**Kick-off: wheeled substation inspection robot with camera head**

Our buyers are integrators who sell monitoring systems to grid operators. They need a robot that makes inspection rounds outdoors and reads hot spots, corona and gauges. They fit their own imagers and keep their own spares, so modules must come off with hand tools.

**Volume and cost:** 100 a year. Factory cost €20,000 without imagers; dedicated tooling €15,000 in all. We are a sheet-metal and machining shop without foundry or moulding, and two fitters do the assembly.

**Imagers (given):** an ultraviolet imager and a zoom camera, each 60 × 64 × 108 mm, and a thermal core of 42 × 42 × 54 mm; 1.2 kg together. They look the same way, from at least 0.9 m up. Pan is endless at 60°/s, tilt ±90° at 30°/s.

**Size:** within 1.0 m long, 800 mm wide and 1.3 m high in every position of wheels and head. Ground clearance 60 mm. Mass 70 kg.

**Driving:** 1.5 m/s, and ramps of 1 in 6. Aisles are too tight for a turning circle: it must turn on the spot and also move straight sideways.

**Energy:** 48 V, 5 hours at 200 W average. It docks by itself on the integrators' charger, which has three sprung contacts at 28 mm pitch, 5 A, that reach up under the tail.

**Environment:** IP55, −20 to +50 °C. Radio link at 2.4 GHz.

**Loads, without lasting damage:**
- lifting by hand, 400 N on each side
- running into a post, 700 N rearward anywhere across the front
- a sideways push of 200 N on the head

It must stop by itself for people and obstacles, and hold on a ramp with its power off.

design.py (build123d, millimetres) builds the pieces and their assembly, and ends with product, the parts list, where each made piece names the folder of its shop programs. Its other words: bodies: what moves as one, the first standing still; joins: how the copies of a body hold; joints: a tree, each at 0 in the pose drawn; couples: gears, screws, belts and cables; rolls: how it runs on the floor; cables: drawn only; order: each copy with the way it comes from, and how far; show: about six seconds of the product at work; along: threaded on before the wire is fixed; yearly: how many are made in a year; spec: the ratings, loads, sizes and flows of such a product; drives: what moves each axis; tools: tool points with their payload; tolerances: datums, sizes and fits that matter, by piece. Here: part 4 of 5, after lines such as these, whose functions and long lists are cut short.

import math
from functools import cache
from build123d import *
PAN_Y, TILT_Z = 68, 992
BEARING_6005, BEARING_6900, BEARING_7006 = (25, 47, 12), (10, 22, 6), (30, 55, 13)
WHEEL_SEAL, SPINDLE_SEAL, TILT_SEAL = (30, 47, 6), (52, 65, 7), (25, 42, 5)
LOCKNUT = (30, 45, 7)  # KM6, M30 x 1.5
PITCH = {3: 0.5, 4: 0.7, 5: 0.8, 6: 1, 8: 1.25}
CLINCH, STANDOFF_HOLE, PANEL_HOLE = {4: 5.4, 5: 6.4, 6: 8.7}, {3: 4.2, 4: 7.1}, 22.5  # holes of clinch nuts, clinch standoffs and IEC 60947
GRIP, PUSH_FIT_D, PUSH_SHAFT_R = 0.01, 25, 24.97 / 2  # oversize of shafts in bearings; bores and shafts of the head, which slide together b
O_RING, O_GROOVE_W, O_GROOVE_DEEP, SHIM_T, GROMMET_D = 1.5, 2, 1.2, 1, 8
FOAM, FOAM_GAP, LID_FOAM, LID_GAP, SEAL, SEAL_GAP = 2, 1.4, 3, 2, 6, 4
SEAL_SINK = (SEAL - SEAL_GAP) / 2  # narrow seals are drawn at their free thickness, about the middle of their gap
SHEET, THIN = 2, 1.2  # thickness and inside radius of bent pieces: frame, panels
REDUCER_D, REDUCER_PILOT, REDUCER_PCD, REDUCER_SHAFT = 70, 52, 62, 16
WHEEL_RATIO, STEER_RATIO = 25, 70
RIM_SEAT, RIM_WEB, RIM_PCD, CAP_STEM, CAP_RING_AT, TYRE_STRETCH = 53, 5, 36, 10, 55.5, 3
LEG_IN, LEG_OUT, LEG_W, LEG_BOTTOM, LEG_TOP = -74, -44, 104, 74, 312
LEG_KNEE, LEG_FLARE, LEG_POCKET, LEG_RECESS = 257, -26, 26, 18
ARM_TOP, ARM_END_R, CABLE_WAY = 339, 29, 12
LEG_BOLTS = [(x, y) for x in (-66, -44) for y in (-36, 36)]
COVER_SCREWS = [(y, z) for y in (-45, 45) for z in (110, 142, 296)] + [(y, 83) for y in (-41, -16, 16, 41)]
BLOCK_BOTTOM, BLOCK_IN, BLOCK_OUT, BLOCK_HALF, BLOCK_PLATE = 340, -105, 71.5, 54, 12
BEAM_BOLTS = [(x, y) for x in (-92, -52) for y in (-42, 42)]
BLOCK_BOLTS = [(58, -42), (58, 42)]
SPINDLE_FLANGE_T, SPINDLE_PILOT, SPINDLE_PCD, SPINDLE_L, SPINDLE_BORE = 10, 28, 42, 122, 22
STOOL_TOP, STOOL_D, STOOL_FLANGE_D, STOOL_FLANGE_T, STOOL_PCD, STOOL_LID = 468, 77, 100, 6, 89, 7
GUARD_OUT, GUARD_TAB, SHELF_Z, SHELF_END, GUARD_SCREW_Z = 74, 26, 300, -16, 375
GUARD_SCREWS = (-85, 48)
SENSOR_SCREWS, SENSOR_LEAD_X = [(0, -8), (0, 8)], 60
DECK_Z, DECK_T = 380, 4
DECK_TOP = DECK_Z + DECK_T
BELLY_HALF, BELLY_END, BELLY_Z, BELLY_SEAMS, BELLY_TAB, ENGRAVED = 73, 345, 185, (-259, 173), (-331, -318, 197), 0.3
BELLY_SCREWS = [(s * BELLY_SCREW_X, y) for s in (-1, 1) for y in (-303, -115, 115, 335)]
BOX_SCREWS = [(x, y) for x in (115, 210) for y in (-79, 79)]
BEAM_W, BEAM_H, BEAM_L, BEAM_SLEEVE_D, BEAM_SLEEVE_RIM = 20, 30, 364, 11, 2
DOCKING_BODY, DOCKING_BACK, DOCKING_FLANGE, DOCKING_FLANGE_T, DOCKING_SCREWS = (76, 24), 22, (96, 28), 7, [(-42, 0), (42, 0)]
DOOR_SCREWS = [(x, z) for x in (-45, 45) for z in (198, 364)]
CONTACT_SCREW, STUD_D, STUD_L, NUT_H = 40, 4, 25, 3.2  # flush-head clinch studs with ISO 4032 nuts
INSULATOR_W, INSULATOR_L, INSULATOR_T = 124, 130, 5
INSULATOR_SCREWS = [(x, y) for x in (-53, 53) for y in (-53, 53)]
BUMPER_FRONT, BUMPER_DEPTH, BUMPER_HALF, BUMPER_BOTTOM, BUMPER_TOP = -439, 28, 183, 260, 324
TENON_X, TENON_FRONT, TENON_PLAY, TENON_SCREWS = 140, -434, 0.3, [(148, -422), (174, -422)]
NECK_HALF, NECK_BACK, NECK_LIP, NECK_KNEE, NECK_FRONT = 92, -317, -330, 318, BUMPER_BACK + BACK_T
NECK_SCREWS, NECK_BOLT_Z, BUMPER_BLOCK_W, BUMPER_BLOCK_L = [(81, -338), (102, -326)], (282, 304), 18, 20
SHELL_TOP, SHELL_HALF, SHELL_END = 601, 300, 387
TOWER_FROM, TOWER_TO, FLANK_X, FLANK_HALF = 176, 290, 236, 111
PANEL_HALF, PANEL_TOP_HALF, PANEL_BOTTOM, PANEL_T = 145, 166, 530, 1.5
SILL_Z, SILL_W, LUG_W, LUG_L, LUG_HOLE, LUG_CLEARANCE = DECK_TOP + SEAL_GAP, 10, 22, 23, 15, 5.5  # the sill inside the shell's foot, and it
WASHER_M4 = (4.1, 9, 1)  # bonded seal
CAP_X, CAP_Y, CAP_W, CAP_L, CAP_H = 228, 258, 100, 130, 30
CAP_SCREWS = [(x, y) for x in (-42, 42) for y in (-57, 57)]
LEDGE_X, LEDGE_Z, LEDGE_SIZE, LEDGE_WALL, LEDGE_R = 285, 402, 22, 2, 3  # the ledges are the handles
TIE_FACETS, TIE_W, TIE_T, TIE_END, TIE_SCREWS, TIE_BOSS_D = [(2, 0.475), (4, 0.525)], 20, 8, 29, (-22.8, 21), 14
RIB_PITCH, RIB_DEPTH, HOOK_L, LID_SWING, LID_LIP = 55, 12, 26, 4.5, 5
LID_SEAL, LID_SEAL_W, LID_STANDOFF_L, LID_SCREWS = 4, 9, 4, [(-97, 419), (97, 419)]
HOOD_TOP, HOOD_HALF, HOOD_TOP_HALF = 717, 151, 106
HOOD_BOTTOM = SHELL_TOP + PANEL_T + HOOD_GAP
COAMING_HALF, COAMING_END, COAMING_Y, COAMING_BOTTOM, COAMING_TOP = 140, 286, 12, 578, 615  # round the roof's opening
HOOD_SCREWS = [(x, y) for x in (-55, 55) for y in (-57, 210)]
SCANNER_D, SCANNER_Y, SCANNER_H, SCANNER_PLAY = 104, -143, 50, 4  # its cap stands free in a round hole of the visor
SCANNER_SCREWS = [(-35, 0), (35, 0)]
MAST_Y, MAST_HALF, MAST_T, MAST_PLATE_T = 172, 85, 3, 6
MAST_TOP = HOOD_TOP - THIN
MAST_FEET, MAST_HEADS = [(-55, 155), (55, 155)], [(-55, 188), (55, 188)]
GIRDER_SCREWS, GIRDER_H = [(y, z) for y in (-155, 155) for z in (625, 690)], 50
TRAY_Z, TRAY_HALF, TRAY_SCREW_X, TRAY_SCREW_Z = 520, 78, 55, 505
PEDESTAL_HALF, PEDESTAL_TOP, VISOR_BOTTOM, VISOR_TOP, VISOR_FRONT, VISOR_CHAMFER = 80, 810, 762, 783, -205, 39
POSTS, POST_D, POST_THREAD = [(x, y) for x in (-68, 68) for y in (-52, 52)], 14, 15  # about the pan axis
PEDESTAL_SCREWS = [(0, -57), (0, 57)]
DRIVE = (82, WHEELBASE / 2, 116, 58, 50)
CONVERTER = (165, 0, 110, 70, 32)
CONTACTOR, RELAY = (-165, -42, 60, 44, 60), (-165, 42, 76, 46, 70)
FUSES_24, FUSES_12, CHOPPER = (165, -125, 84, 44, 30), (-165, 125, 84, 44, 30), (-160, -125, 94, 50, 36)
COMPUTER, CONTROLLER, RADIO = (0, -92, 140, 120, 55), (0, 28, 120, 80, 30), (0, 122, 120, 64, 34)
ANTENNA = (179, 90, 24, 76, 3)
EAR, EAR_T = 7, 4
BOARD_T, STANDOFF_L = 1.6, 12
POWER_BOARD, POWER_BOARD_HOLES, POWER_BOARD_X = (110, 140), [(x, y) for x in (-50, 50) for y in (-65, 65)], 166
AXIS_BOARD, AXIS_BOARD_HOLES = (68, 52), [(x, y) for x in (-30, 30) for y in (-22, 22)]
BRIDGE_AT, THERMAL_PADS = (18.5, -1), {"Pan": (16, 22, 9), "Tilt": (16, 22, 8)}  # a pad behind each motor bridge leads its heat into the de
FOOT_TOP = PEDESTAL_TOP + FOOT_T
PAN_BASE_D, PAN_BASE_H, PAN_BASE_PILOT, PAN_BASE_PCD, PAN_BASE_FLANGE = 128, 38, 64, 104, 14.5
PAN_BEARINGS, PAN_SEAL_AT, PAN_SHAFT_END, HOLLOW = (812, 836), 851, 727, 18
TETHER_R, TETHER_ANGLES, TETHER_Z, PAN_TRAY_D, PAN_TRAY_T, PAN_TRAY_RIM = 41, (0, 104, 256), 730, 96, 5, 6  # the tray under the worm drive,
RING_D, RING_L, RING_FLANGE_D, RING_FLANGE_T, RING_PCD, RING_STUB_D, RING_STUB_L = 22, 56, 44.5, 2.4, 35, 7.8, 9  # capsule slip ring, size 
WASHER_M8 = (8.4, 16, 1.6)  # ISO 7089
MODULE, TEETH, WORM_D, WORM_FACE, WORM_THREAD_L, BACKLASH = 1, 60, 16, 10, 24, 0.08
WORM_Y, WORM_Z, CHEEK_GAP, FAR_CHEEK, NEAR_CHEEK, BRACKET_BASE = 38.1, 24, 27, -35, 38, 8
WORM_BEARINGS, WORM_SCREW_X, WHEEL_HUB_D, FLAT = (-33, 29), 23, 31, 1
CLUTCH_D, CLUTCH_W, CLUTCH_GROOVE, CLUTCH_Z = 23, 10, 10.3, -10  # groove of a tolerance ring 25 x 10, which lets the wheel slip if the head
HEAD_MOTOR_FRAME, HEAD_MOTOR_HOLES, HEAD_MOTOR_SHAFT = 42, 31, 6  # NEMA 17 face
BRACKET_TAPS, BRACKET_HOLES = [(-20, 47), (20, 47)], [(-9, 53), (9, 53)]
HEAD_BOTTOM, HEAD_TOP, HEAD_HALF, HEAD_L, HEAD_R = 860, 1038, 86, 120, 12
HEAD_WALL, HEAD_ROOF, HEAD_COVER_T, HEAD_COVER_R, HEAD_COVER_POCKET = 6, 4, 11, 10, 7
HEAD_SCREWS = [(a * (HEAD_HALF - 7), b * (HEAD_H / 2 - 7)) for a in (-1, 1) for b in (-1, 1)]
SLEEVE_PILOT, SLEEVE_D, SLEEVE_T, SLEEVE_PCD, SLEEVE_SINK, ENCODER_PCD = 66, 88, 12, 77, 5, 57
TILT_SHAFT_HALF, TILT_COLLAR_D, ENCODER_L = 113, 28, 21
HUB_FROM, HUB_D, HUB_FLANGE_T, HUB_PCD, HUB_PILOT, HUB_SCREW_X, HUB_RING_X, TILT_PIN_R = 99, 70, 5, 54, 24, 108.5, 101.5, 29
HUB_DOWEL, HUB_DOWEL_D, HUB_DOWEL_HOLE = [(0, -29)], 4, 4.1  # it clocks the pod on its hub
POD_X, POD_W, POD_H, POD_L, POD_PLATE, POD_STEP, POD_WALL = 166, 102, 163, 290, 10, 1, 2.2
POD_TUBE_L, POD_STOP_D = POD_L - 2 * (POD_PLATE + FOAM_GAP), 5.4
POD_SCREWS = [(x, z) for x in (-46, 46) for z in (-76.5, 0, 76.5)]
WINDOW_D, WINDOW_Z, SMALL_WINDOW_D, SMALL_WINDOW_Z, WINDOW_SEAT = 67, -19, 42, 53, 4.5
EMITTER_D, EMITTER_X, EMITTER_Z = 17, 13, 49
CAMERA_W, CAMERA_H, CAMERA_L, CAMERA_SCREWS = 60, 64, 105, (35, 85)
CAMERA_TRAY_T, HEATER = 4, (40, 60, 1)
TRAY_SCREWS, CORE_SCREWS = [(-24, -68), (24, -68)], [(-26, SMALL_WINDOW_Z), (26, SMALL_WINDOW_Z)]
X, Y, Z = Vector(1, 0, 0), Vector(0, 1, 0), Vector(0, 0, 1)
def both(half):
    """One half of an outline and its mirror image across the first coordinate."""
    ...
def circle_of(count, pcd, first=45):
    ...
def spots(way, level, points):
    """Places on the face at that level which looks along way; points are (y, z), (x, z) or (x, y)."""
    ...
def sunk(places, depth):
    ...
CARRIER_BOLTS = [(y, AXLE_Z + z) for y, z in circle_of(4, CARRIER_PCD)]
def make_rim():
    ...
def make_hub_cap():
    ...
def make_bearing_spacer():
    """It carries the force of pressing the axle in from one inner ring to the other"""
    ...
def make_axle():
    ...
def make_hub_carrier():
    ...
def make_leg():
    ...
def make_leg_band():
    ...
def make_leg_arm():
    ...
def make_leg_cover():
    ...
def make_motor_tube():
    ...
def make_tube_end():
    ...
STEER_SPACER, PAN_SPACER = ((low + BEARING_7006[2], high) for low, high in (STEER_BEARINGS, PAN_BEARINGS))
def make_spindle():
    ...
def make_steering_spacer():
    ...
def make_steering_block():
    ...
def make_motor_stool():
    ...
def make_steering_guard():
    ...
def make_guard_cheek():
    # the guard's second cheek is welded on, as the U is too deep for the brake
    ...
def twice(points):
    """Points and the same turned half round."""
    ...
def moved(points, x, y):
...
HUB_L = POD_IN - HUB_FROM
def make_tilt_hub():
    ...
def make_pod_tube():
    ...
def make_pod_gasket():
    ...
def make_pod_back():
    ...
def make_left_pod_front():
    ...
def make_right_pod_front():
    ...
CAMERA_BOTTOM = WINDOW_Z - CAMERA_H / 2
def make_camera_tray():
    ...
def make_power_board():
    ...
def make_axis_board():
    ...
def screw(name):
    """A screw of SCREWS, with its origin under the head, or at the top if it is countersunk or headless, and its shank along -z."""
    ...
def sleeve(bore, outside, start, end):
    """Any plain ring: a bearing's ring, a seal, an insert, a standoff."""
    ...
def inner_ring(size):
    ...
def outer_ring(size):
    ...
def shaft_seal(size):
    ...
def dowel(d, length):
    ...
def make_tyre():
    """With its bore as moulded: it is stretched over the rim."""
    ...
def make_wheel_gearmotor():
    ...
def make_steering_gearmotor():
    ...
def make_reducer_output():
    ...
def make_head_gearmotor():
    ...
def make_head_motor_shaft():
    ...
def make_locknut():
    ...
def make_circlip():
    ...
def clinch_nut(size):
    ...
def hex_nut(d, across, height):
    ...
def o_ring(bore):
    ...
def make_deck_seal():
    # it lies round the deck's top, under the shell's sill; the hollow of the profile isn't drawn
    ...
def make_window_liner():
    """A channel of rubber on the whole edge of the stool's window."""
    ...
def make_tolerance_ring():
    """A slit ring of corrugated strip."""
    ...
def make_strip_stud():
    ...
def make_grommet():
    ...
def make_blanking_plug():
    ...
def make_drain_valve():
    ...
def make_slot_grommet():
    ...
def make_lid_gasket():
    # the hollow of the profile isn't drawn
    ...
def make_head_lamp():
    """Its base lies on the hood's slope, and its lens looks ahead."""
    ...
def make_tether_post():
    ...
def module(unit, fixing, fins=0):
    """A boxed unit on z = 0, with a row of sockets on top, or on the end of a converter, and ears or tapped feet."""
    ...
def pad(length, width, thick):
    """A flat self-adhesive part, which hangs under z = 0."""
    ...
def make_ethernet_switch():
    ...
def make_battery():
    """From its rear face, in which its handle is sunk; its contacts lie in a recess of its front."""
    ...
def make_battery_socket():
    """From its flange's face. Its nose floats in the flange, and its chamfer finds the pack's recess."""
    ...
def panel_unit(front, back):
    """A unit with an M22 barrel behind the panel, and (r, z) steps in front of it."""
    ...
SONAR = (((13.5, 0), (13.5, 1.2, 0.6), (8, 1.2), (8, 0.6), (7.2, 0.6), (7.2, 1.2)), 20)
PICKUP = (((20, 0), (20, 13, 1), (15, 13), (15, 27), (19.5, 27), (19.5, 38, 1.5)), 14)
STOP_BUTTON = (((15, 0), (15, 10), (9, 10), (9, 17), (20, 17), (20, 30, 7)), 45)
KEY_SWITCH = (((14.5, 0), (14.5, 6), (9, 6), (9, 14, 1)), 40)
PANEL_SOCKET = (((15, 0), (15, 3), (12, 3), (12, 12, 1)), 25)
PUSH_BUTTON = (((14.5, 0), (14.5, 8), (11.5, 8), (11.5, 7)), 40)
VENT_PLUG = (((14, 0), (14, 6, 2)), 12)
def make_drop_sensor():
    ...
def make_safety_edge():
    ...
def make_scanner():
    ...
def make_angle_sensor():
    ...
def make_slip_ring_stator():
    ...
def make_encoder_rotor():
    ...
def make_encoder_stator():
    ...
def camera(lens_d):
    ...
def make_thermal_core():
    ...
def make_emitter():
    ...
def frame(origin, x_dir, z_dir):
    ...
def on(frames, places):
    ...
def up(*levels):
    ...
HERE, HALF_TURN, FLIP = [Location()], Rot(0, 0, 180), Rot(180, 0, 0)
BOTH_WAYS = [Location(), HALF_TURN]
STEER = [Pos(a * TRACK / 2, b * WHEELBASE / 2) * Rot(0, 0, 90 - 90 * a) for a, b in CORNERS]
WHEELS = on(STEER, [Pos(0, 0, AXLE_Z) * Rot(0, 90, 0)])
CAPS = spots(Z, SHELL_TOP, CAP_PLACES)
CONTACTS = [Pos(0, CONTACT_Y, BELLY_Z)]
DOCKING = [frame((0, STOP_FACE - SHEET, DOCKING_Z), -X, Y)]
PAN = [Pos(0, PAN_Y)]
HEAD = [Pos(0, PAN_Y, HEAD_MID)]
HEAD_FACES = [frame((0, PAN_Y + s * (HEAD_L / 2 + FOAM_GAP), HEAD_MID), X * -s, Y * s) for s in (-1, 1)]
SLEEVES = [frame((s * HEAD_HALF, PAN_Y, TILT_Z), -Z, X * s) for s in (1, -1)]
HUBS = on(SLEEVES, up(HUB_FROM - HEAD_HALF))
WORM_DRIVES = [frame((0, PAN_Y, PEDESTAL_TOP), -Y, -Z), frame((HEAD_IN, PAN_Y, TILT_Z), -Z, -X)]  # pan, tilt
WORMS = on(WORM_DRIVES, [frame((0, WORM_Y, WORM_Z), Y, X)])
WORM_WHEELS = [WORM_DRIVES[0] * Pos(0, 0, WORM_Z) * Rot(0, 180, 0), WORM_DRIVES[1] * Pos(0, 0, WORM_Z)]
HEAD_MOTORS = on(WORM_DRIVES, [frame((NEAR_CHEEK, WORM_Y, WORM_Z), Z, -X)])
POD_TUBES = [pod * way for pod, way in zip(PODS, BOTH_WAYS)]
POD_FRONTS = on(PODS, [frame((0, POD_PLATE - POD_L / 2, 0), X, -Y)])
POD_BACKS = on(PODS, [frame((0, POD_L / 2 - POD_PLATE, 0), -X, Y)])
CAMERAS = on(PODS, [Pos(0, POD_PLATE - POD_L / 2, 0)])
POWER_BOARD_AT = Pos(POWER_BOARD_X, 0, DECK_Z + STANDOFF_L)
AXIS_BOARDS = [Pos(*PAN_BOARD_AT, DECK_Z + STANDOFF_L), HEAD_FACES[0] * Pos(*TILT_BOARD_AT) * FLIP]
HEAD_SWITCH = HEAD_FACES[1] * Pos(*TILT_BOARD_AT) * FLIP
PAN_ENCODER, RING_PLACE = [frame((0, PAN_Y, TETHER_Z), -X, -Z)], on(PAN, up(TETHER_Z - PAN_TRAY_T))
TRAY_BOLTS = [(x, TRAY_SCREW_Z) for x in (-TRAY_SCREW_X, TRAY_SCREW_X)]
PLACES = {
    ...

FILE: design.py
    "Coaming": on([Pos(0, COAMING_Y)], BOTH_WAYS), "Sill standoff": spots(-Z, SILL_Z + SHEET, SHELL_SCREWS), "Shell washer": spots(-Z, DECK_Z, SHELL_SCREWS),
    "Ledge boss": on(TIES, [Pos(TIE_SCREWS[0], 0)]), "Lifting tie": TIES,
    "Side ledge": on(BOTH_WAYS, [Pos(LEDGE_X, 0, LEDGE_Z)]), "Flank lid": BOTH_WAYS, "Lid rib": on(BOTH_WAYS, [Pos(0, k * RIB_PITCH) for k in (0, -1, 1)]),

    "Lid gasket": on(BOTH_WAYS, [frame((LID_X, 0, 0), -Y, -X)]), "Lid standoff": on(BOTH_WAYS, spots(X, FLANK_X - THIN, LID_SCREWS)),
    "Corner cap": on(CAPS, up(FOAM_GAP)), "Cap gasket": CAPS, "Hood": HERE, "Hood gasket": up(SHELL_TOP + PANEL_T),
    "Hood cheek": [Pos(s * HOOD_HALF, 0, HOOD_BOTTOM) * Rot(0, -s * math.degrees(HOOD_LEAN), 0) * Pos(-s * THIN / 2, 0) for s in (1, -1)],
    "Pedestal": HERE, "Pedestal front": HERE, "Visor bulkhead": HERE, "Left pedestal cheek": HERE, "Right pedestal cheek": HERE, "Pedestal gasket": up(HOOD_TOP - SEAL_SINK),
    "Cap nut": on(CAPS, spots(-Z, -THIN, CAP_SCREWS)), "Pedestal nut": on(PAN, spots(-Z, PEDESTAL_TOP - THIN, PEDESTAL_SCREWS)),
    # pan
    "Foot plate": on(PAN, up(PEDESTAL_TOP)), "Pan base": on(PAN, up(FOOT_TOP)), "Pan shaft": on(PAN, up(HEAD_BOTTOM)),
    "Pan bearing inner ring": on(PAN, up(*PAN_BEARINGS)), "Pan bearing outer ring": on(PAN, up(*PAN_BEARINGS)),
    "Pan spacer": on(PAN, up(PAN_SPACER[0])), "Pan circlip": on(PAN, up(HEAD_BOTTOM + PAN_CIRCLIP_Z)),
    "Pan seal": on(PAN, up(PAN_SEAL_AT)), "Pan locknut": on(PAN, [Pos(0, 0, PAN_BEARINGS[0]) * FLIP]),
    "Pan base washer": on(PAN, spots(Z, FOOT_TOP + PAN_BASE_FLANGE, circle_of(4, PAN_BASE_PCD))),
    "Tether post": on(PAN, spots(Z, PEDESTAL_TOP, TETHERS)), "Pan tray": on(PAN, up(TETHER_Z)), "Pan encoder rotor": PAN_ENCODER, "Pan encoder stator": PAN_ENCODER,
    "Slip ring rotor": RING_PLACE, "Slip ring stator": RING_PLACE, "Drive bush": on(PAN, up(PAN_SHAFT_END)),
    "Blanking plug": on(PAN, spots(Z, HEAD_TOP, circle_of(4, SPINDLE_PCD))) + KEY_HOLE,
    # worm drives
    "Worm bracket": WORM_DRIVES, "Worm": WORMS, "Worm wheel": WORM_WHEELS, "Head gearmotor": HEAD_MOTORS, "Head gearmotor shaft": HEAD_MOTORS,
    "Tolerance ring": on(WORM_WHEELS, up(CLUTCH_Z)), "Worm shim": on(WORMS, up(WORM_END)),
    "Worm bearing inner ring": on(WORMS, up(*WORM_BEARINGS)), "Worm bearing outer ring": on(WORMS, up(*WORM_BEARINGS)),
    # head and pods
    "Head housing": HEAD, "Head cover": HEAD_FACES, "Head gasket": sunk(HEAD_FACES, FOAM_GAP), "Tilt sleeve": SLEEVES, "Tilt hub": HUBS,
    "Tilt shaft": [frame((0, PAN_Y, TILT_Z), -Z, X)], "Tilt seal": on(SLEEVES, up(SLEEVE_T - TILT_SEAL[2])),
    "Tilt bearing inner ring": sunk(SLEEVES, HEAD_WALL), "Tilt bearing outer ring": sunk(SLEEVES, HEAD_WALL),
    "Tilt encoder rotor": sunk(SLEEVES[1:], HEAD_WALL), "Tilt encoder stator": sunk(SLEEVES[1:], HEAD_WALL),
    "Tilt shim": sunk(SLEEVES[1:], HEAD_WALL + ENCODER_L + SHIM_T), "Hub O-ring": on(HUBS, up(HUB_RING_X - HUB_FROM)), "Tilt stop pin": on(HUBS, [Pos(TILT_PIN_R, 0, HUB_L - 20.5)]),
    "Hub dowel": on(HUBS, spots(Z, HUB_L - 6, HUB_DOWEL)), "Pod heater": on(CAMERAS, [Pos(0, HEATER[1], POD_WALL + POD_STEP - POD_H / 2) * FLIP]),
    "Pod tube": POD_TUBES, "Pod gasket": on(POD_TUBES, [frame((0, y, 0), X, -Y) for y in (-POD_TUBE_L / 2, POD_TUBE_L / 2 + FOAM)]),
    "Left pod front": POD_FRONTS[:1], "Right pod front": POD_FRONTS[1:], "Pod back": POD_BACKS, "Camera tray": CAMERAS,
    "Ultraviolet imager": CAMERAS[:1], "Zoom camera": CAMERAS[1:], "Thermal core": on(POD_FRONTS[:1], [Pos(0, SMALL_WINDOW_Z)]),
    "Fill lamp": on(POD_FRONTS[1:], [Pos(x, EMITTER_Z) for x in (-EMITTER_X, EMITTER_X)]),
    "Silica window": on(POD_FRONTS[:1], [Pos(0, WINDOW_Z, POD_PLATE - WINDOW_SEAT)]), "Glass window": on(POD_FRONTS[1:], [Pos(0, WINDOW_Z, POD_PLATE - WINDOW_SEAT)]),
    "Germanium window": on(POD_FRONTS[:1], [Pos(0, SMALL_WINDOW_Z, POD_PLATE - WINDOW_SEAT)]),
}

CAP_HEAD, BUTTON, SUNK_HEAD, GRUB = "ISO4762", "ISO7380", "ISO10642", "ISO4026"
# All screws and both kinds of locknut are set with medium thread lock, which also seals the threads that pass through a wall.
SCREWS = {  # standard, thread, length, places
    "Rim screw": (BUTTON, 5, 12, on(WHEELS, spots(Z, RIM_SEAT + RIM_WEB, circle_of(4, RIM_PCD)))),
    "Carrier screw": (CAP_HEAD, 5, 20, on(STEER, spots(-X, LEG_IN + LEG_RECESS, CARRIER_BOLTS))),
    "Wheel motor screw": (CAP_HEAD, 5, 20, on(WHEELS, spots(Z, 0, circle_of(4, REDUCER_PCD)))),
    "Leg screw": (CAP_HEAD, 6, 35, on(STEER, spots(Z, ARM_TOP - 7, LEG_BOLTS))),
    "Leg cover screw": (BUTTON, 3, 8, on(STEER, spots(-X, LEG_IN - SHEET, COVER_SCREWS))),
    "Spindle screw": (CAP_HEAD, 5, 30, on(STEER, spots(-Z, LEG_TOP + 5.5, circle_of(6, SPINDLE_PCD, 30)))),
    "Steering motor screw": (CAP_HEAD, 5, 16, on(STEER, spots(-Z, STOOL_TOP - STOOL_LID, circle_of(4, REDUCER_PCD)))),
    "Stool screw": (CAP_HEAD, 5, 16, on(STEER, spots(Z, DECK_Z + STOOL_FLANGE_T, circle_of(4, STOOL_PCD)))),
    "Guard screw": (BUTTON, 3, 6, on(STEER, [at for s in (-1, 1) for at in spots(Y * s, s * (BLOCK_HALF + SHEET), [(x, GUARD_SCREW_Z) for x in GUARD_SCREWS])])),
    "Sensor screw": (BUTTON, 3, 6, on(STEER, spots(-Z, SHELF_Z, SENSOR_SCREWS))),
    "Block screw": (CAP_HEAD, 6, 16, on(STEER, spots(Z, DECK_TOP, BLOCK_BOLTS))),
    "Beam screw": (CAP_HEAD, 6, 45, on(STEER, spots(Z, DECK_TOP + BEAM_H + BEAM_SLEEVE_RIM, BEAM_BOLTS))),
    "Cap screw": (CAP_HEAD, 4, 30, on(CAPS, spots(Z, FOAM_GAP + CAP_H - 7, CAP_SCREWS))),
    "Belly screw": (BUTTON, 4, 8, spots(-Z, BELLY_RIM, BELLY_SCREWS)),
    "Belly bolt": (CAP_HEAD, 6, 45, spots(Z, DECK_TOP + BEAM_H + BEAM_SLEEVE_RIM, BELLY_BOLTS)),
    "Side box screw": (BUTTON, 4, 6, spots(-Z, DECK_Z - THIN, twice(BOX_SCREWS))),
    "Neck screw": (BUTTON, 4, 6, spots(-Z, DECK_Z - SHEET, both(NECK_SCREWS))),
    "Strap screw": (BUTTON, 4, 6, spots(Z, DECK_TOP + SHEET, STRAP_SCREWS)),
    "Door screw": (BUTTON, 4, 12, spots(Y, BELLY_END + LID_GAP + SHEET, DOOR_SCREWS)),
    "Lid screw": (BUTTON, 4, 6, on(BOTH_WAYS, spots(X, LID_X + THIN, LID_SCREWS))),
    "Girder screw": (BUTTON, 4, 8, on(BOTH_WAYS, spots(X, MAST_HALF + THIN, GIRDER_SCREWS))),
    "Mast foot screw": (BUTTON, 5, 10, spots(Z, DECK_TOP + MAST_T, twice(MAST_FEET))),
    "Mast plate screw": (CAP_HEAD, 5, 8, spots(-Z, MAST_TOP - MAST_PLATE_T - MAST_T, twice(MAST_HEADS))),
    "Tray screw": (CAP_HEAD, 5, 8, on(BOTH_WAYS, spots(Y, MAST_Y, TRAY_BOLTS))),
    "Neck floor screw": (CAP_HEAD, 5, 8, spots(-Y, -BELLY_END - SHEET, FLOOR_BOLTS)),
    "Bar screw": (BUTTON, 5, 12, spots(-Z, BUMPER_BOTTOM - SHEET, FLOOR_SCREWS)),
    "Insulator screw": (BUTTON, 5, 10, on(CONTACTS, spots(-Z, -INSULATOR_T, INSULATOR_SCREWS))),
    "Battery socket screw": (BUTTON, 4, 8, on(DOCKING, spots(Z, SHEET, DOCKING_SCREWS))),
    "Bumper block screw": (BUTTON, 5, 12, spots(Y, NECK_FRONT + SHEET, NECK_BOLTS)),
    "Bumper arm screw": (BUTTON, 4, 12, spots(Z, BUMPER_TOP, both(TENON_SCREWS)) + spots(-Z, BUMPER_BOTTOM, both(TENON_SCREWS))),
    "Safety edge screw": (BUTTON, 4, 8, spots(Y, BUMPER_FRONT + SHEET, EDGE_SCREWS)),
    "Deck unit screw": (BUTTON, 4, 8, spots(Z, DECK_TOP + EAR_T, UNIT_SCREWS)),
    "Tray unit screw": (BUTTON, 4, 8, spots(-Z, TRAY_Z - SHEET, TRAY_UNIT_SCREWS)),
    "Converter screw": (BUTTON, 4, 12, spots(Z, DECK_TOP, twice(feet(CONVERTER)))),
    "Scanner screw": (CAP_HEAD, 4, 8, spots(-Z, MAST_TOP, moved(SCANNER_SCREWS, 0, SCANNER_Y))),
    "Board screw": (BUTTON, 3, 6, on([POWER_BOARD_AT], spots(Z, BOARD_T, POWER_BOARD_HOLES)) + on([*AXIS_BOARDS, HEAD_SWITCH], spots(Z, BOARD_T, AXIS_BOARD_HOLES))),
    "Shell screw": (CAP_HEAD, 4, 10, spots(-Z, DECK_Z - WASHER_M4[2], SHELL_SCREWS)),
    "Tie screw": (BUTTON, 4, 12, on(TIES, spots(-Z, -TIE_T, [(x, 0) for x in TIE_SCREWS]))),
    "Hood screw": (BUTTON, 4, 8, spots(Z, HOOD_TOP, HOOD_SCREWS)),
    "Post screw": (CAP_HEAD, 6, 16, on(PAN, spots(-Z, MAST_TOP - MAST_PLATE_T - THIN, POSTS))),
    "Foot plate screw": (CAP_HEAD, 6, 20, on(PAN, spots(Z, FOOT_TOP, POSTS))),
    "Pedestal screw": (SUNK_HEAD, 4, 16, on(PAN, spots(Z, FOOT_TOP, PEDESTAL_SCREWS))),
    "Pan base screw": (CAP_HEAD, 8, 25, on(PAN, spots(Z, FOOT_TOP + PAN_BASE_FLANGE + WASHER_M8[2], circle_of(4, PAN_BASE_PCD)))),
    "Slip ring screw": (BUTTON, 4, 6, on(RING_PLACE, spots(-Z, -RING_FLANGE_T, RING_SCREWS))),
    "Tether screw": (BUTTON, 4, 12, on(PAN, spots(-Z, TETHER_Z - PAN_TRAY_T, TETHERS))),
    "Pan encoder screw": (CAP_HEAD, 3, 8, on(PAN_ENCODER, spots(-Z, -2, circle_of(2, ENCODER_PCD, 90)))),
    "Pan encoder set screw": (GRUB, 3, 5, on(PAN_ENCODER, spots(-Y, -PUSH_SHAFT_R - 5, [(0, ENCODER_SCREW_Z)]))),
    "Pan bracket screw": (CAP_HEAD, 5, 16, on(WORM_DRIVES[:1], spots(Z, BRACKET_BASE, BRACKET_HOLES))),
    "Tilt bracket screw": (BUTTON, 5, 12, on(HEAD, spots(X, HEAD_HALF, TILT_BRACKET_SCREWS))),
    "Head motor screw": (CAP_HEAD, 3, 12, on(HEAD_MOTORS, spots(-Z, -4, HEAD_MOTOR_SCREWS))),
    "Worm set screw": (GRUB, 3, 4, on(WORMS, spots(Y, WORM_NECK_R, [(0, WORM_SCREW_X)]))),
    "Hub set screw": (GRUB, 5, 20, on(HUBS, spots(-X, FLAT - 12.5 - 20, [(0, HUB_SCREW_X - HUB_FROM)]) + spots(Y, PUSH_SHAFT_R + 20, [(0, HUB_SCREW_X - HUB_FROM)]))),
    "Housing screw": (CAP_HEAD, 5, 16, on(PAN, spots(Z, HEAD_BOTTOM + HEAD_WALL, circle_of(4, SPINDLE_PCD)))),
    "Sleeve screw": (CAP_HEAD, 4, 12, on(SLEEVES, spots(Z, SLEEVE_T - SLEEVE_SINK, circle_of(4, SLEEVE_PCD)))),
    "Encoder screw": (CAP_HEAD, 3, 8, on(SLEEVES[1:], spots(-Z, -HEAD_WALL - 2, circle_of(2, ENCODER_PCD, 90)))),
    "Encoder set screw": (GRUB, 3, 5, on(sunk(SLEEVES[1:], HEAD_WALL), spots(-Y, -PUSH_SHAFT_R - 5, [(0, ENCODER_SCREW_Z)]))),
    "Head cover screw": (CAP_HEAD, 4, 12, on(HEAD_FACES, spots(Z, HEAD_COVER_SEAT, HEAD_SCREWS))),
    "Head side screw": (CAP_HEAD, 3, 12, on(HEAD_FACES, spots(Z, HEAD_COVER_SEAT, SIDE_SCREWS))),
    "Hub screw": (CAP_HEAD, 4, 12, on(HUBS, spots(-Z, HUB_L - HUB_FLANGE_T, circle_of(4, HUB_PCD)))),
    "Pod front screw": (CAP_HEAD, 3, 16, on(POD_FRONTS, spots(Z, POD_PLATE - 3.5, POD_SCREWS))),
    "Pod back screw": (CAP_HEAD, 3, 16, on(POD_BACKS, spots(Z, POD_PLATE - 3.5, POD_SCREWS))),
    "Camera tray screw": (BUTTON, 3, 8, on(POD_FRONTS, spots(-Z, -CAMERA_TRAY_T, TRAY_SCREWS))),
    "Camera screw": (BUTTON, 4, 10, on(CAMERAS, spots(-Z, CAMERA_BOTTOM - CAMERA_TRAY_T, [(0, y) for y in CAMERA_SCREWS]))),
    "Core screw": (CAP_HEAD, 3, 8, on(POD_FRONTS[:1], spots(-Z, -3, CORE_SCREWS))),
}
PLACES.update({name: entry[3] for name, entry in SCREWS.items()})


if __name__ == "__main__":
    assembly = Compound(children=[
        *[at * make_tyre() for at in PLACES["Tyre"]],  # Tyre
        *[at * make_rim() for at in PLACES["Rim"]],  # Rim
        *[at * make_hub_cap() for at in PLACES["Hub cap"]],  # Hub cap
        *[at * o_ring(7.5) for at in PLACES["Cap O-ring"]],  # Cap O-ring
        *[at * make_axle() for at in PLACES["Axle"]],  # Axle
        *[at * make_hub_carrier() for at in PLACES["Hub carrier"]],  # Hub carrier
        *[at * inner_ring(BEARING_6005) for at in PLACES["Wheel bearing inner ring"]],  # Wheel bearing inner ring
        *[at * outer_ring(BEARING_6005) for at in PLACES["Wheel bearing outer ring"]],  # Wheel bearing outer ring
        *[at * make_bearing_spacer() for at in PLACES["Bearing spacer"]],  # Bearing spacer
        *[at * shaft_seal(WHEEL_SEAL) for at in PLACES["Axle seal"]],  # Axle seal
        *[at * make_circlip() for at in PLACES["Axle circlip"]],  # Axle circlip
        *[at * make_wheel_gearmotor() for at in PLACES["Wheel gearmotor"]],  # Wheel gearmotor
        *[at * make_reducer_output() for at in PLACES["Wheel gearmotor output"]],  # Wheel gearmotor output
        *[at * make_leg() for at in PLACES["Leg"]],  # Leg
        *[at * make_leg_band() for at in PLACES["Leg band"]],  # Leg band
        *[at * make_leg_arm() for at in PLACES["Leg arm"]],  # Leg arm
        *[at * make_leg_cover() for at in PLACES["Leg cover"]],  # Leg cover
        *[at * dowel(6, 20) for at in PLACES["Leg dowel"]],  # Leg dowel
        *[at * make_motor_tube() for at in PLACES["Motor tube"]],  # Motor tube
        *[at * make_tube_end() for at in PLACES["Tube end"]],  # Tube end
        *[at * dowel(6, 20) for at in PLACES["Steering stop pin"]],  # Steering stop pin
        *[at * sleeve(0, 6, 0, 3) for at in PLACES["Steering magnet"]],  # Steering magnet
        *[at * make_spindle() for at in PLACES["Spindle"]],  # Spindle
        *[at * sleeve(6, SPINDLE_BORE + 0.6, 0, 12) for at in PLACES["Cable bung"]],  # Cable bung
        *[at * make_slot_grommet() for at in PLACES["Slot grommet"]],  # Slot grommet
        *[at * make_steering_block() for at in PLACES["Steering block"]],  # Steering block
        *[at * make_steering_guard() for at in PLACES["Steering guard"]],  # Steering guard
        *[at * make_guard_cheek() for at in PLACES["Guard cheek"]],  # Guard cheek
        *[at * make_motor_stool() for at in PLACES["Motor stool"]],  # Motor stool
        *[at * make_window_liner() for at in PLACES["Window liner"]],  # Window liner
        *[at * make_steering_spacer() for at in PLACES["Steering spacer"]],  # Steering spacer
        *[at * inner_ring(BEARING_7006) for at in PLACES["Steering bearing inner ring"]],  # Steering bearing inner ring
        *[at * outer_ring(BEARING_7006) for at in PLACES["Steering bearing outer ring"]],  # Steering bearing outer ring
        *[at * shaft_seal(SPINDLE_SEAL) for at in PLACES["Spindle seal"]],  # Spindle seal
        *[at * make_locknut() for at in PLACES["Spindle locknut"]],  # Spindle locknut
        *[at * make_steering_gearmotor() for at in PLACES["Steering gearmotor"]],  # Steering gearmotor
        *[at * make_reducer_output() for at in PLACES["Steering gearmotor output"]],  # Steering gearmotor output
        *[at * make_angle_sensor() for at in PLACES["Steering angle sensor"]],  # Steering angle sensor
        *[at * make_deck() for at in PLACES["Deck"]],  # Deck
        *[at * make_cross_beam() for at in PLACES["Cross beam"]],  # Cross beam
        *[at * make_beam_sleeve() for at in PLACES["Beam sleeve"]],  # Beam sleeve
        *[at * make_deck_seal() for at in PLACES["Deck seal"]],  # Deck seal
        *[at * clinch_nut(5) for at in PLACES["Deck clinch nut"]],  # Deck clinch nut
        *[at * make_belly_floor() for at in PLACES["Belly floor"]],  # Belly floor
        *[at * make_left_belly_side() for at in PLACES["Left belly side"]],  # Left belly side
        *[at * make_right_belly_side() for at in PLACES["Right belly side"]],  # Right belly side
        *[at * make_belly_rim() for at in PLACES["Belly rim"]],  # Belly rim
        *[at * clinch_nut(6) for at in PLACES["Rim clinch nut"]],  # Rim clinch nut
        *[at * make_drain_valve() for at in PLACES["Drain valve"]],  # Drain valve
        *[at * make_side_box() for at in PLACES["Side box"]],  # Side box
        *[at * panel_unit(*PICKUP) for at in PLACES["Sound pickup"]],  # Sound pickup
        *[at * make_battery() for at in PLACES["Battery"]],  # Battery
        *[at * make_battery_rail() for at in PLACES["Battery rail"]],  # Battery rail
        *[at * make_battery_stop() for at in PLACES["Battery stop"]],  # Battery stop
        *[at * make_battery_socket() for at in PLACES["Battery socket"]],  # Battery socket
        *[at * make_battery_pad() for at in PLACES["Battery pad"]],  # Battery pad
        *[at * make_battery_strap() for at in PLACES["Battery strap"]],  # Battery strap
        *[at * make_battery_door() for at in PLACES["Battery door"]],  # Battery door
        *[at * make_door_gasket() for at in PLACES["Door gasket"]],  # Door gasket
        *[at * sleeve(4, STANDOFF_HOLE[4], 0, SHEET + LID_GAP) for at in PLACES["Door standoff"]],  # Door standoff
        *[at * make_contact_insulator() for at in PLACES["Contact insulator"]],  # Contact insulator
        *[at * make_charging_strip() for at in PLACES["Charging strip"]],  # Charging strip
        *[at * make_strip_stud() for at in PLACES["Strip stud"]],  # Strip stud
        *[at * hex_nut(4, 7, NUT_H) for at in PLACES["Terminal nut"]],  # Terminal nut
        *[at * clinch_nut(5) for at in PLACES["Belly clinch nut"]],  # Belly clinch nut
        *[at * make_bumper_neck() for at in PLACES["Bumper neck"]],  # Bumper neck
        *[at * make_neck_floor() for at in PLACES["Neck floor"]],  # Neck floor
        *[at * make_bumper_bar() for at in PLACES["Bumper bar"]],  # Bumper bar
        *[at * make_bumper_back() for at in PLACES["Bumper back"]],  # Bumper back
        *[at * make_left_bumper_arm() for at in PLACES["Left bumper arm"]],  # Left bumper arm
        *[at * make_right_bumper_arm() for at in PLACES["Right bumper arm"]],  # Right bumper arm
        *[at * make_bumper_block() for at in PLACES["Bumper block"]],  # Bumper block
        *[at * make_grommet() for at in PLACES["Grommet"]],  # Grommet
        *[at * make_safety_edge() for at in PLACES["Safety edge"]],  # Safety edge
        *[at * make_mast_girder() for at in PLACES["Mast girder"]],  # Mast girder
        *[at * clinch_nut(4) for at in PLACES["Girder nut"]],  # Girder nut
        *[at * make_mast_wall() for at in PLACES["Mast wall"]],  # Mast wall
        *[at * make_electronics_tray() for at in PLACES["Electronics tray"]],  # Electronics tray
        *[at * make_mast_plate() for at in PLACES["Mast plate"]],  # Mast plate
        *[at * make_head_post() for at in PLACES["Head post"]],  # Head post
        *[at * clinch_nut(5) for at in PLACES["Tray clinch nut"]],  # Tray clinch nut
        *[at * module(DRIVE, "ears", 2) for at in PLACES["Servo drive"]],  # Servo drive
        *[at * module(CONVERTER, "feet", 3) for at in PLACES["24 V converter"]],  # 24 V converter
        *[at * module(CONVERTER, "feet", 3) for at in PLACES["12 V converter"]],  # 12 V converter
        *[at * module(CONTACTOR, "ears") for at in PLACES["Contactor"]],  # Contactor
        *[at * module(RELAY, "ears") for at in PLACES["Safety relay"]],  # Safety relay
        *[at * module(FUSES_24, "ears") for at in PLACES["24 V fuse block"]],  # 24 V fuse block
        *[at * module(FUSES_12, "ears") for at in PLACES["12 V fuse block"]],  # 12 V fuse block
        *[at * module(CHOPPER, "ears", 2) for at in PLACES["Brake chopper"]],  # Brake chopper
        *[at * module(COMPUTER, "feet", 6) for at in PLACES["Computer"]],  # Computer
        *[at * module(CONTROLLER, "feet") for at in PLACES["Motion controller"]],  # Motion controller
        *[at * module(RADIO, "feet") for at in PLACES["Radio bridge"]],  # Radio bridge
        *[at * pad(*ANTENNA[2:]) for at in PLACES["Antenna"]],  # Antenna
        *[at * make_power_board() for at in PLACES["Power board"]],  # Power board
        *[at * make_axis_board() for at in PLACES["Axis board"]],  # Axis board
        *[at * make_ethernet_switch() for at in PLACES["Ethernet switch"]],  # Ethernet switch
        *[at * pad(*THERMAL_PADS["Pan"]) for at in PLACES["Pan thermal pad"]],  # Pan thermal pad
        *[at * pad(*THERMAL_PADS["Tilt"]) for at in PLACES["Tilt thermal pad"]],  # Tilt thermal pad
        *[at * sleeve(3, STANDOFF_HOLE[3], 0, STANDOFF_L) for at in PLACES["Board standoff"]],  # Board standoff
        *[at * make_scanner() for at in PLACES["Laser scanner"]],  # Laser scanner
        *[at * make_head_lamp() for at in PLACES["Head lamp"]],  # Head lamp
        *[at * panel_unit(*SONAR) for at in PLACES["Ultrasonic sensor"]],  # Ultrasonic sensor
        *[at * make_drop_sensor() for at in PLACES["Drop sensor"]],  # Drop sensor
        *[at * panel_unit(*PANEL_SOCKET) for at in PLACES["Charging socket"]],  # Charging socket
        *[at * panel_unit(*STOP_BUTTON) for at in PLACES["Emergency stop button"]],  # Emergency stop button
        *[at * panel_unit(*KEY_SWITCH) for at in PLACES["Main switch"]],  # Main switch
        *[at * panel_unit(*PUSH_BUTTON) for at in PLACES["Brake release button"]],  # Brake release button
        *[at * panel_unit(*PUSH_BUTTON) for at in PLACES["Reset button"]],  # Reset button
        *[at * panel_unit(*PANEL_SOCKET) for at in PLACES["Recovery socket"]],  # Recovery socket
        *[at * panel_unit(*VENT_PLUG) for at in PLACES["Vent plug"]],  # Vent plug
        *[at * hex_nut(22, 26, 4) for at in PLACES["Ring nut"]],  # Ring nut
        *[at * make_shell_saddle() for at in PLACES["Shell saddle"]],  # Shell saddle
        *[at * make_left_side_wall() for at in PLACES["Left side wall"]],  # Left side wall
        *[at * make_right_side_wall() for at in PLACES["Right side wall"]],  # Right side wall
        *[at * make_shell_sill() for at in PLACES["Shell sill"]],  # Shell sill
        *[at * sleeve(4, STANDOFF_HOLE[4], 0, SHEET + SEAL_GAP) for at in PLACES["Sill standoff"]],  # Sill standoff
        *[at * sleeve(*WASHER_M4[:2], 0, WASHER_M4[2]) for at in PLACES["Shell washer"]],  # Shell washer
        *[at * make_coaming() for at in PLACES["Coaming"]],  # Coaming
        *[at * make_nose_panel() for at in PLACES["Nose panel"]],  # Nose panel
        *[at * make_top_panel() for at in PLACES["Top panel"]],  # Top panel
        *[at * make_side_ledge() for at in PLACES["Side ledge"]],  # Side ledge
        *[at * make_ledge_boss() for at in PLACES["Ledge boss"]],  # Ledge boss
        *[at * make_lifting_tie() for at in PLACES["Lifting tie"]],  # Lifting tie

        *[at * make_flank_lid() for at in PLACES["Flank lid"]],  # Flank lid
        *[at * make_lid_rib() for at in PLACES["Lid rib"]],  # Lid rib
        *[at * make_lid_gasket() for at in PLACES["Lid gasket"]],  # Lid gasket
        *[at * sleeve(4, STANDOFF_HOLE[4], 0, LID_STANDOFF_L) for at in PLACES["Lid standoff"]],  # Lid standoff
        *[at * make_corner_cap() for at in PLACES["Corner cap"]],  # Corner cap
        *[at * make_cap_gasket() for at in PLACES["Cap gasket"]],  # Cap gasket
        *[at * make_hood() for at in PLACES["Hood"]],  # Hood
        *[at * make_hood_gasket() for at in PLACES["Hood gasket"]],  # Hood gasket
        *[at * make_hood_cheek() for at in PLACES["Hood cheek"]],  # Hood cheek
        *[at * make_pedestal() for at in PLACES["Pedestal"]],  # Pedestal
        *[at * make_pedestal_front() for at in PLACES["Pedestal front"]],  # Pedestal front
        *[at * make_visor_bulkhead() for at in PLACES["Visor bulkhead"]],  # Visor bulkhead
        *[at * make_left_pedestal_cheek() for at in PLACES["Left pedestal cheek"]],  # Left pedestal cheek
        *[at * make_right_pedestal_cheek() for at in PLACES["Right pedestal cheek"]],  # Right pedestal cheek
        *[at * make_pedestal_gasket() for at in PLACES["Pedestal gasket"]],  # Pedestal gasket
        *[at * clinch_nut(4) for at in PLACES["Cap nut"]],  # Cap nut
        *[at * clinch_nut(4) for at in PLACES["Pedestal nut"]],  # Pedestal nut
        *[at * make_foot_plate() for at in PLACES["Foot plate"]],  # Foot plate
        *[at * make_pan_base() for at in PLACES["Pan base"]],  # Pan base
        *[at * sleeve(*WASHER_M8[:2], 0, WASHER_M8[2]) for at in PLACES["Pan base washer"]],  # Pan base washer
        *[at * make_pan_shaft() for at in PLACES["Pan shaft"]],  # Pan shaft
        *[at * inner_ring(BEARING_7006) for at in PLACES["Pan bearing inner ring"]],  # Pan bearing inner ring
        *[at * outer_ring(BEARING_7006) for at in PLACES["Pan bearing outer ring"]],  # Pan bearing outer ring
        *[at * shaft_seal(SPINDLE_SEAL) for at in PLACES["Pan seal"]],  # Pan seal
        *[at * make_locknut() for at in PLACES["Pan locknut"]],  # Pan locknut
        *[at * make_pan_spacer() for at in PLACES["Pan spacer"]],  # Pan spacer
        *[at * make_circlip() for at in PLACES["Pan circlip"]],  # Pan circlip
        *[at * sleeve(0, RING_STUB_D, 6 - RING_L, RING_STUB_L) for at in PLACES["Slip ring rotor"]],  # Slip ring rotor
        *[at * make_slip_ring_stator() for at in PLACES["Slip ring stator"]],  # Slip ring stator
        *[at * make_tether_post() for at in PLACES["Tether post"]],  # Tether post
        *[at * make_pan_tray() for at in PLACES["Pan tray"]],  # Pan tray
        *[at * make_encoder_rotor() for at in PLACES["Pan encoder rotor"]],  # Pan encoder rotor
        *[at * make_encoder_stator() for at in PLACES["Pan encoder stator"]],  # Pan encoder stator
        *[at * sleeve(RING_STUB_D - 0.3, HOLLOW + 0.4, 0, 7) for at in PLACES["Drive bush"]],  # Drive bush
        *[at * make_blanking_plug() for at in PLACES["Blanking plug"]],  # Blanking plug
        *[at * make_worm_bracket() for at in PLACES["Worm bracket"]],  # Worm bracket
        *[at * make_worm() for at in PLACES["Worm"]],  # Worm
        *[at * make_worm_wheel() for at in PLACES["Worm wheel"]],  # Worm wheel
        *[at * make_head_gearmotor() for at in PLACES["Head gearmotor"]],  # Head gearmotor
        *[at * make_head_motor_shaft() for at in PLACES["Head gearmotor shaft"]],  # Head gearmotor shaft
        *[at * make_tolerance_ring() for at in PLACES["Tolerance ring"]],  # Tolerance ring
        *[at * sleeve(16, 21.9, 0, SHIM_T) for at in PLACES["Worm shim"]],  # Worm shim
        *[at * inner_ring(BEARING_6900) for at in PLACES["Worm bearing inner ring"]],  # Worm bearing inner ring
        *[at * outer_ring(BEARING_6900) for at in PLACES["Worm bearing outer ring"]],  # Worm bearing outer ring
        *[at * make_head_housing() for at in PLACES["Head housing"]],  # Head housing
        *[at * make_head_cover() for at in PLACES["Head cover"]],  # Head cover
        *[at * make_head_gasket() for at in PLACES["Head gasket"]],  # Head gasket
        *[at * make_tilt_sleeve() for at in PLACES["Tilt sleeve"]],  # Tilt sleeve
        *[at * make_tilt_hub() for at in PLACES["Tilt hub"]],  # Tilt hub
        *[at * make_tilt_shaft() for at in PLACES["Tilt shaft"]],  # Tilt shaft
        *[at * shaft_seal(TILT_SEAL) for at in PLACES["Tilt seal"]],  # Tilt seal
        *[at * inner_ring(BEARING_6005) for at in PLACES["Tilt bearing inner ring"]],  # Tilt bearing inner ring
        *[at * outer_ring(BEARING_6005) for at in PLACES["Tilt bearing outer ring"]],  # Tilt bearing outer ring
        *[at * make_encoder_rotor() for at in PLACES["Tilt encoder rotor"]],  # Tilt encoder rotor
        *[at * make_encoder_stator() for at in PLACES["Tilt encoder stator"]],  # Tilt encoder stator
        *[at * sleeve(25.1, 35, 0, SHIM_T) for at in PLACES["Tilt shim"]],  # Tilt shim
        *[at * o_ring(22.5) for at in PLACES["Hub O-ring"]],  # Hub O-ring
        *[at * dowel(5, 20) for at in PLACES["Tilt stop pin"]],  # Tilt stop pin
        *[at * dowel(HUB_DOWEL_D, 12) for at in PLACES["Hub dowel"]],  # Hub dowel
        *[at * make_pod_tube() for at in PLACES["Pod tube"]],  # Pod tube
        *[at * make_pod_gasket() for at in PLACES["Pod gasket"]],  # Pod gasket
        *[at * pad(*HEATER) for at in PLACES["Pod heater"]],  # Pod heater
        *[at * make_left_pod_front() for at in PLACES["Left pod front"]],  # Left pod front
        *[at * make_right_pod_front() for at in PLACES["Right pod front"]],  # Right pod front
        *[at * make_pod_back() for at in PLACES["Pod back"]],  # Pod back
        *[at * make_camera_tray() for at in PLACES["Camera tray"]],  # Camera tray
        *[at * camera(54) for at in PLACES["Ultraviolet imager"]],  # Ultraviolet imager
        *[at * camera(48) for at in PLACES["Zoom camera"]],  # Zoom camera
        *[at * make_thermal_core() for at in PLACES["Thermal core"]],  # Thermal core
        *[at * make_emitter() for at in PLACES["Fill lamp"]],  # Fill lamp
        *[at * sleeve(0, WINDOW_D - 0.4, 0, 3) for at in PLACES["Silica window"]],  # Silica window
        *[at * sleeve(0, WINDOW_D - 0.4, 0, 3) for at in PLACES["Glass window"]],  # Glass window
        *[at * sleeve(0, SMALL_WINDOW_D - 0.4, 0, 3) for at in PLACES["Germanium window"]],  # Germanium window
        *[at * screw("Rim screw") for at in PLACES["Rim screw"]],  # Rim screw
        *[at * screw("Carrier screw") for at in PLACES["Carrier screw"]],  # Carrier screw
        *[at * screw("Wheel motor screw") for at in PLACES["Wheel motor screw"]],  # Wheel motor screw
        *[at * screw("Leg screw") for at in PLACES["Leg screw"]],  # Leg screw
        *[at * screw("Leg cover screw") for at in PLACES["Leg cover screw"]],  # Leg cover screw
        *[at * screw("Spindle screw") for at in PLACES["Spindle screw"]],  # Spindle screw
        *[at * screw("Steering motor screw") for at in PLACES["Steering motor screw"]],  # Steering motor screw
        *[at * screw("Stool screw") for at in PLACES["Stool screw"]],  # Stool screw
        *[at * screw("Guard screw") for at in PLACES["Guard screw"]],  # Guard screw
        *[at * screw("Sensor screw") for at in PLACES["Sensor screw"]],  # Sensor screw
        *[at * screw("Block screw") for at in PLACES["Block screw"]],  # Block screw
        *[at * screw("Beam screw") for at in PLACES["Beam screw"]],  # Beam screw
        *[at * screw("Cap screw") for at in PLACES["Cap screw"]],  # Cap screw
        *[at * screw("Belly screw") for at in PLACES["Belly screw"]],  # Belly screw
        *[at * screw("Belly bolt") for at in PLACES["Belly bolt"]],  # Belly bolt
        *[at * screw("Side box screw") for at in PLACES["Side box screw"]],  # Side box screw
        *[at * screw("Neck screw") for at in PLACES["Neck screw"]],  # Neck screw
        *[at * screw("Strap screw") for at in PLACES["Strap screw"]],  # Strap screw
        *[at * screw("Door screw") for at in PLACES["Door screw"]],  # Door screw
        *[at * screw("Lid screw") for at in PLACES["Lid screw"]],  # Lid screw
        *[at * screw("Girder screw") for at in PLACES["Girder screw"]],  # Girder screw
        *[at * screw("Mast foot screw") for at in PLACES["Mast foot screw"]],  # Mast foot screw
        *[at * screw("Mast plate screw") for at in PLACES["Mast plate screw"]],  # Mast plate screw
        *[at * screw("Tray screw") for at in PLACES["Tray screw"]],  # Tray screw
        *[at * screw("Neck floor screw") for at in PLACES["Neck floor screw"]],  # Neck floor screw
        *[at * screw("Bar screw") for at in PLACES["Bar screw"]],  # Bar screw
        *[at * screw("Insulator screw") for at in PLACES["Insulator screw"]],  # Insulator screw
        *[at * screw("Battery socket screw") for at in PLACES["Battery socket screw"]],  # Battery socket screw
        *[at * screw("Bumper block screw") for at in PLACES["Bumper block screw"]],  # Bumper block screw
        *[at * screw("Bumper arm screw") for at in PLACES["Bumper arm screw"]],  # Bumper arm screw
        *[at * screw("Safety edge screw") for at in PLACES["Safety edge screw"]],  # Safety edge screw
        *[at * screw("Deck unit screw") for at in PLACES["Deck unit screw"]],  # Deck unit screw
        *[at * screw("Tray unit screw") for at in PLACES["Tray unit screw"]],  # Tray unit screw
        *[at * screw("Converter screw") for at in PLACES["Converter screw"]],  # Converter screw
        *[at * screw("Scanner screw") for at in PLACES["Scanner screw"]],  # Scanner screw
        *[at * screw("Board screw") for at in PLACES["Board screw"]],  # Board screw
        *[at * screw("Shell screw") for at in PLACES["Shell screw"]],  # Shell screw
        *[at * screw("Tie screw") for at in PLACES["Tie screw"]],  # Tie screw
        *[at * screw("Hood screw") for at in PLACES["Hood screw"]],  # Hood screw
        *[at * screw("Post screw") for at in PLACES["Post screw"]],  # Post screw
        *[at * screw("Foot plate screw") for at in PLACES["Foot plate screw"]],  # Foot plate screw
        *[at * screw("Pedestal screw") for at in PLACES["Pedestal screw"]],  # Pedestal screw
        *[at * screw("Pan base screw") for at in PLACES["Pan base screw"]],  # Pan base screw
        *[at * screw("Slip ring screw") for at in PLACES["Slip ring screw"]],  # Slip ring screw
        *[at * screw("Tether screw") for at in PLACES["Tether screw"]],  # Tether screw
        *[at * screw("Pan encoder screw") for at in PLACES["Pan encoder screw"]],  # Pan encoder screw
        *[at * screw("Pan encoder set screw") for at in PLACES["Pan encoder set screw"]],  # Pan encoder set screw
        *[at * screw("Pan bracket screw") for at in PLACES["Pan bracket screw"]],  # Pan bracket screw
        *[at * screw("Tilt bracket screw") for at in PLACES["Tilt bracket screw"]],  # Tilt bracket screw
        *[at * screw("Head motor screw") for at in PLACES["Head motor screw"]],  # Head motor screw
        *[at * screw("Worm set screw") for at in PLACES["Worm set screw"]],  # Worm set screw
        *[at * screw("Hub set screw") for at in PLACES["Hub set screw"]],  # Hub set screw
        *[at * screw("Housing screw") for at in PLACES["Housing screw"]],  # Housing screw
        *[at * screw("Sleeve screw") for at in PLACES["Sleeve screw"]],  # Sleeve screw
        *[at * screw("Encoder screw") for at in PLACES["Encoder screw"]],  # Encoder screw
        *[at * screw("Encoder set screw") for at in PLACES["Encoder set screw"]],  # Encoder set screw
        *[at * screw("Head cover screw") for at in PLACES["Head cover screw"]],  # Head cover screw
        *[at * screw("Head side screw") for at in PLACES["Head side screw"]],  # Head side screw
        *[at * screw("Hub screw") for at in PLACES["Hub screw"]],  # Hub screw
        *[at * screw("Pod front screw") for at in PLACES["Pod front screw"]],  # Pod front screw
        *[at * screw("Pod back screw") for at in PLACES["Pod back screw"]],  # Pod back screw
        *[at * screw("Camera tray screw") for at in PLACES["Camera tray screw"]],  # Camera tray screw
        *[at * screw("Camera screw") for at in PLACES["Camera screw"]],  # Camera screw
        *[at * screw("Core screw") for at in PLACES["Core screw"]],  # Core screw
    ])


# ---------------------------------------------------------------- Pieces

def of(name, k=0, groups=1):
    """The copies of a piece; or those of group k, where they fall into equal groups (corners, sides)."""
    each = len(PLACES[name]) // groups
    return [f"{name}-{k * each + i + 1}" for i in range(each)]


def among(names, k=0, groups=1):
    return [copy for name in names for copy in of(name, k, groups)]


BAR, SHEET_ALLOY, PROFILE = "aluminium 6061-T6", "aluminium 5052-H32", "aluminium 6063-T6"
BLACK, WHITE, ANODISED = "#1e1e1e paint", "#e4e4e4 paint", "#262626 anodised aluminium"
MADE = {
    (BAR, "aluminium"): ["Rim", "Motor stool", "Worm bracket", "Head post", "Beam sleeve", "Bearing spacer", "Pan tray", "Steering spacer", "Pan spacer"],
    (BAR, ANODISED): ["Hub carrier", "Leg", "Leg arm", "Steering block", "Corner cap", "Left bumper arm", "Right bumper arm", "Bumper block", "Foot plate", "Pan base",
                      "Head cover", "Tilt sleeve", "Tilt hub", "Left pod front", "Right pod front", "Pod back", "Lifting tie"],
    (PROFILE, ANODISED): ["Head housing", "Pod tube"], (PROFILE, BLACK): ["Motor tube"], (PROFILE, WHITE): ["Side ledge"], (BAR, WHITE): ["Ledge boss"], (PROFILE, "aluminium"): ["Cross beam"],
    (SHEET_ALLOY, BLACK): ["Deck", "Leg cover", "Leg band", "Tube end", "Steering guard", "Guard cheek", "Belly floor", "Left belly side", "Right belly side", "Battery rail", "Battery stop",
                           "Belly rim", "Battery door", "Side box", "Bumper neck", "Neck floor", "Pedestal", "Pedestal front", "Visor bulkhead", "Left pedestal cheek", "Right pedestal cheek"],
    (SHEET_ALLOY, WHITE): ["Shell saddle", "Left side wall", "Right side wall", "Shell sill", "Coaming", "Flank lid", "Lid rib", "Hood", "Hood cheek"],
    (SHEET_ALLOY, "aluminium"): ["Battery strap", "Mast wall", "Mast girder", "Electronics tray", "Mast plate", "Camera tray"],
    ("alloy steel 42CrMo4", "zinc steel"): ["Axle", "Spindle"], ("structural steel S355", BLACK): ["Bumper bar", "Bumper back"],
    ("stainless steel 303", "stainless steel"): ["Pan shaft", "Tilt shaft"], ("copper", "nickel"): ["Charging strip"],
    ("PC", "black plastic"): ["Nose panel", "Top panel"], ("acetal (POM)", "black plastic"): ["Hub cap"],
    ("phenolic laminate", "black plastic"): ["Contact insulator"],
    ("foam", "black rubber"): ["Battery pad", "Door gasket", "Cap gasket", "Pedestal gasket", "Head gasket", "Pod gasket"],  # closed-cell EPDM
    ("FR4", "green plastic"): ["Power board", "Axis board"],
}


def thread(male, d, pitch, start, end):
    return {"male": male, "d": d, "pitch": pitch, "from": list(start), "to": list(end)}


def tapped(d, points, start, end):
    return [thread(False, d, PITCH[d], (x, y, start), (x, y, end)) for x, y in points]


def unit(bought, grams, finish="black plastic", material="ABS", threads=()):
    return {"bought": bought, "grams": grams, "finish": finish, "material": material, **({"threads": list(threads)} if threads else {})}


def boxed(bought, grams, size=None, finish="dark grey paint"):
    return unit(bought, grams, finish, "aluminium", tapped(4, feet((0, 0, size[2])), 0, 9) if size else ())


def barrel(bought, grams, finish="black plastic"):
    return unit(f"{bought}, with its panel seal", grams, finish, threads=[thread(True, 22, 1.5, (0, 0, 0), (0, 0, -12))])


def rubber(bought, grams, material="rubber EPDM"):
    return unit(bought, grams, "black rubber", material)


WHEEL_MOTOR = f"servo gearmotor 48 V 200 W 3000 rpm, frame 60, planetary gearbox {WHEEL_RATIO}:1, encoder, spring brake 24 V 0.64 N m, IP65"  # the brake sits on the motor: 16 N m at the wheel, too little to lift the rear wheels in a stop
STEER_MOTOR = f"servo gearmotor 48 V 100 W 3000 rpm, frame 60, planetary gearbox {STEER_RATIO}:1, encoder, IP65"
HEAD_MOTOR = "DC servo motor 24 V 30 W, 36 mm, planetary gearbox 5:1, 600 rpm, 0.45 N m, 0.7 N m peak, encoder, suppressed"
ANGULAR = "angular-contact ball bearing 7006 AC, 30 x 55 x 13, universally matched for light preload"
SLIP_RING, AXIS_ENCODER = "capsule slip ring, 22 mm, with flange, 10 ways of 2 A and 100 Mbit Ethernet", "hollow-shaft absolute encoder, 25 bore, 5 V"
REDUCER_TAPS = tapped(5, circle_of(4, REDUCER_PCD), 0, -12)
CAMERA_TAPS = tapped(4, [(0, y) for y in CAMERA_SCREWS], CAMERA_BOTTOM, CAMERA_BOTTOM + 8)
KM6 = unit("locknut KM6, M30 x 1.5", 43, "steel", "steel", [thread(False, 30, 1.5, (0, 0, 0), (0, 0, LOCKNUT[2]))])
BOUGHT = {
    "Tyre": rubber("solid polyurethane-foam tyre 254 x 60", 700, "rubber"),
    "Wheel gearmotor": unit(WHEEL_MOTOR, 1900, "dark grey paint", "aluminium", REDUCER_TAPS), "Wheel gearmotor output": unit(WHEEL_MOTOR, 75, "steel", "steel"),
    "Steering gearmotor": unit(STEER_MOTOR, 1400, "dark grey paint", "aluminium", REDUCER_TAPS), "Steering gearmotor output": unit(STEER_MOTOR, 75, "steel", "steel"),
    "Head gearmotor": unit(HEAD_MOTOR, 320, "steel", "steel"), "Head gearmotor shaft": unit(HEAD_MOTOR, 6, "steel", "steel"),
    "Worm": unit(f"worm shaft of a catalogue set, module {MODULE}, one start, case-hardened and ground, with finished ends", 74, "steel", "case-hardening steel 16MnCr5",
                 [thread(False, 3, 0.5, (0, WORM_NECK_R, WORM_SCREW_X), (0, HEAD_MOTOR_SHAFT / 2, WORM_SCREW_X))]),
    "Worm wheel": unit(f"throated worm wheel of a catalogue set, module {MODULE}, {TEETH} teeth, CuSn12, 25 bore, for 18 N m in grease", 250, "bronze", "phosphor bronze"),
    **{f"{joint} bearing {ring} ring": {"bought": bought} for joint, bought in (("Wheel", "BEARING 6005"), ("Tilt", "BEARING 6005"), ("Worm", "BEARING 6900")) for ring in ("inner", "outer")},
    **{f"{joint} bearing {ring} ring": unit(ANGULAR, grams, "steel", "steel") for joint in ("Steering", "Pan") for ring, grams in (("inner", 40), ("outer", 75))},
    **{name: rubber("radial shaft seal {} x {} x {}, NBR".format(*size), 12, "rubber NBR")
       for name, size in (("Axle seal", WHEEL_SEAL), ("Spindle seal", SPINDLE_SEAL), ("Pan seal", SPINDLE_SEAL), ("Tilt seal", TILT_SEAL))},
    **{f"{shaft} circlip": {**unit("circlip DIN 471 25 x 1.2", 2, "blackened steel", "spring steel"), "flexible": True} for shaft in ("Axle", "Pan")}, "Spindle locknut": KM6, "Pan locknut": KM6,
    "Leg dowel": {"bought": "ISO2338 6x20"}, "Steering stop pin": {"bought": "ISO2338 6x20"}, "Tilt stop pin": {"bought": "ISO2338 5x20"},
    "Hub dowel": {"bought": f"ISO2338 {HUB_DOWEL_D}x12"}, "Pan base washer": {"bought": "ISO7089 M8", "finish": "stainless steel"}, "Rim clinch nut": {"bought": "CLINCH M6"},
    "Steering magnet": unit("diametrically magnetised disc magnet 6 x 3, NdFeB N35H, nickel-plated", 0.6, "steel", "steel"),  # NdFeB stands as steel
    "Terminal nut": {"bought": "ISO4032 M4"}, "Board standoff": {"bought": f"STANDOFF M3x{STANDOFF_L}"},
    **{f"{where} clinch nut": {"bought": "CLINCH M5"} for where in ("Belly", "Deck", "Tray")},
    **{f"{where} nut": {"bought": "CLINCH M4"} for where in ("Cap", "Girder", "Pedestal")},
    "Sill standoff": {"bought": f"STANDOFF M4x{SHEET + SEAL_GAP}"}, "Shell washer": unit("bonded sealing washer {} x {} x {}, captive on its screw".format(*WASHER_M4), 0.4, "stainless steel", "stainless steel 304"),
    "Door standoff": {"bought": f"STANDOFF M4x{SHEET + LID_GAP}"}, "Lid standoff": {"bought": f"STANDOFF M4x{LID_STANDOFF_L}"}, "Strip stud": {"bought": f"STUD M4x{STUD_L}"},
    "Cap O-ring": {"bought": f"ORING 7.5x{O_RING}", "material": "rubber EPDM"}, "Hub O-ring": {"bought": f"ORING 22.5x{O_RING}", "material": "rubber EPDM"},
    "Grommet": rubber("rubber grommet for a cable of 3 to 4 mm in an 8 mm hole", 0.3), "Cable bung": rubber("slit rubber bung for a 6 mm cable in a 22 mm bore", 5),
    "Slot grommet": rubber("oval rubber grommet for a slot of 10 x 22", 0.5), "Blanking plug": rubber("rubber blanking plug for an 8 mm hole", 0.4),
    "Drain valve": rubber("duckbill drain valve for an 8 mm hole", 0.4), "Drive bush": rubber("rubber bush 7.5 x 18.4 x 7", 2),
    "Lid gasket": rubber(f"self-adhesive hollow profile of soft EPDM sponge, {LID_SEAL_W} x {LID_SEAL}, 60 N a metre at 30 %, butt-bonded", 8, "foam"),
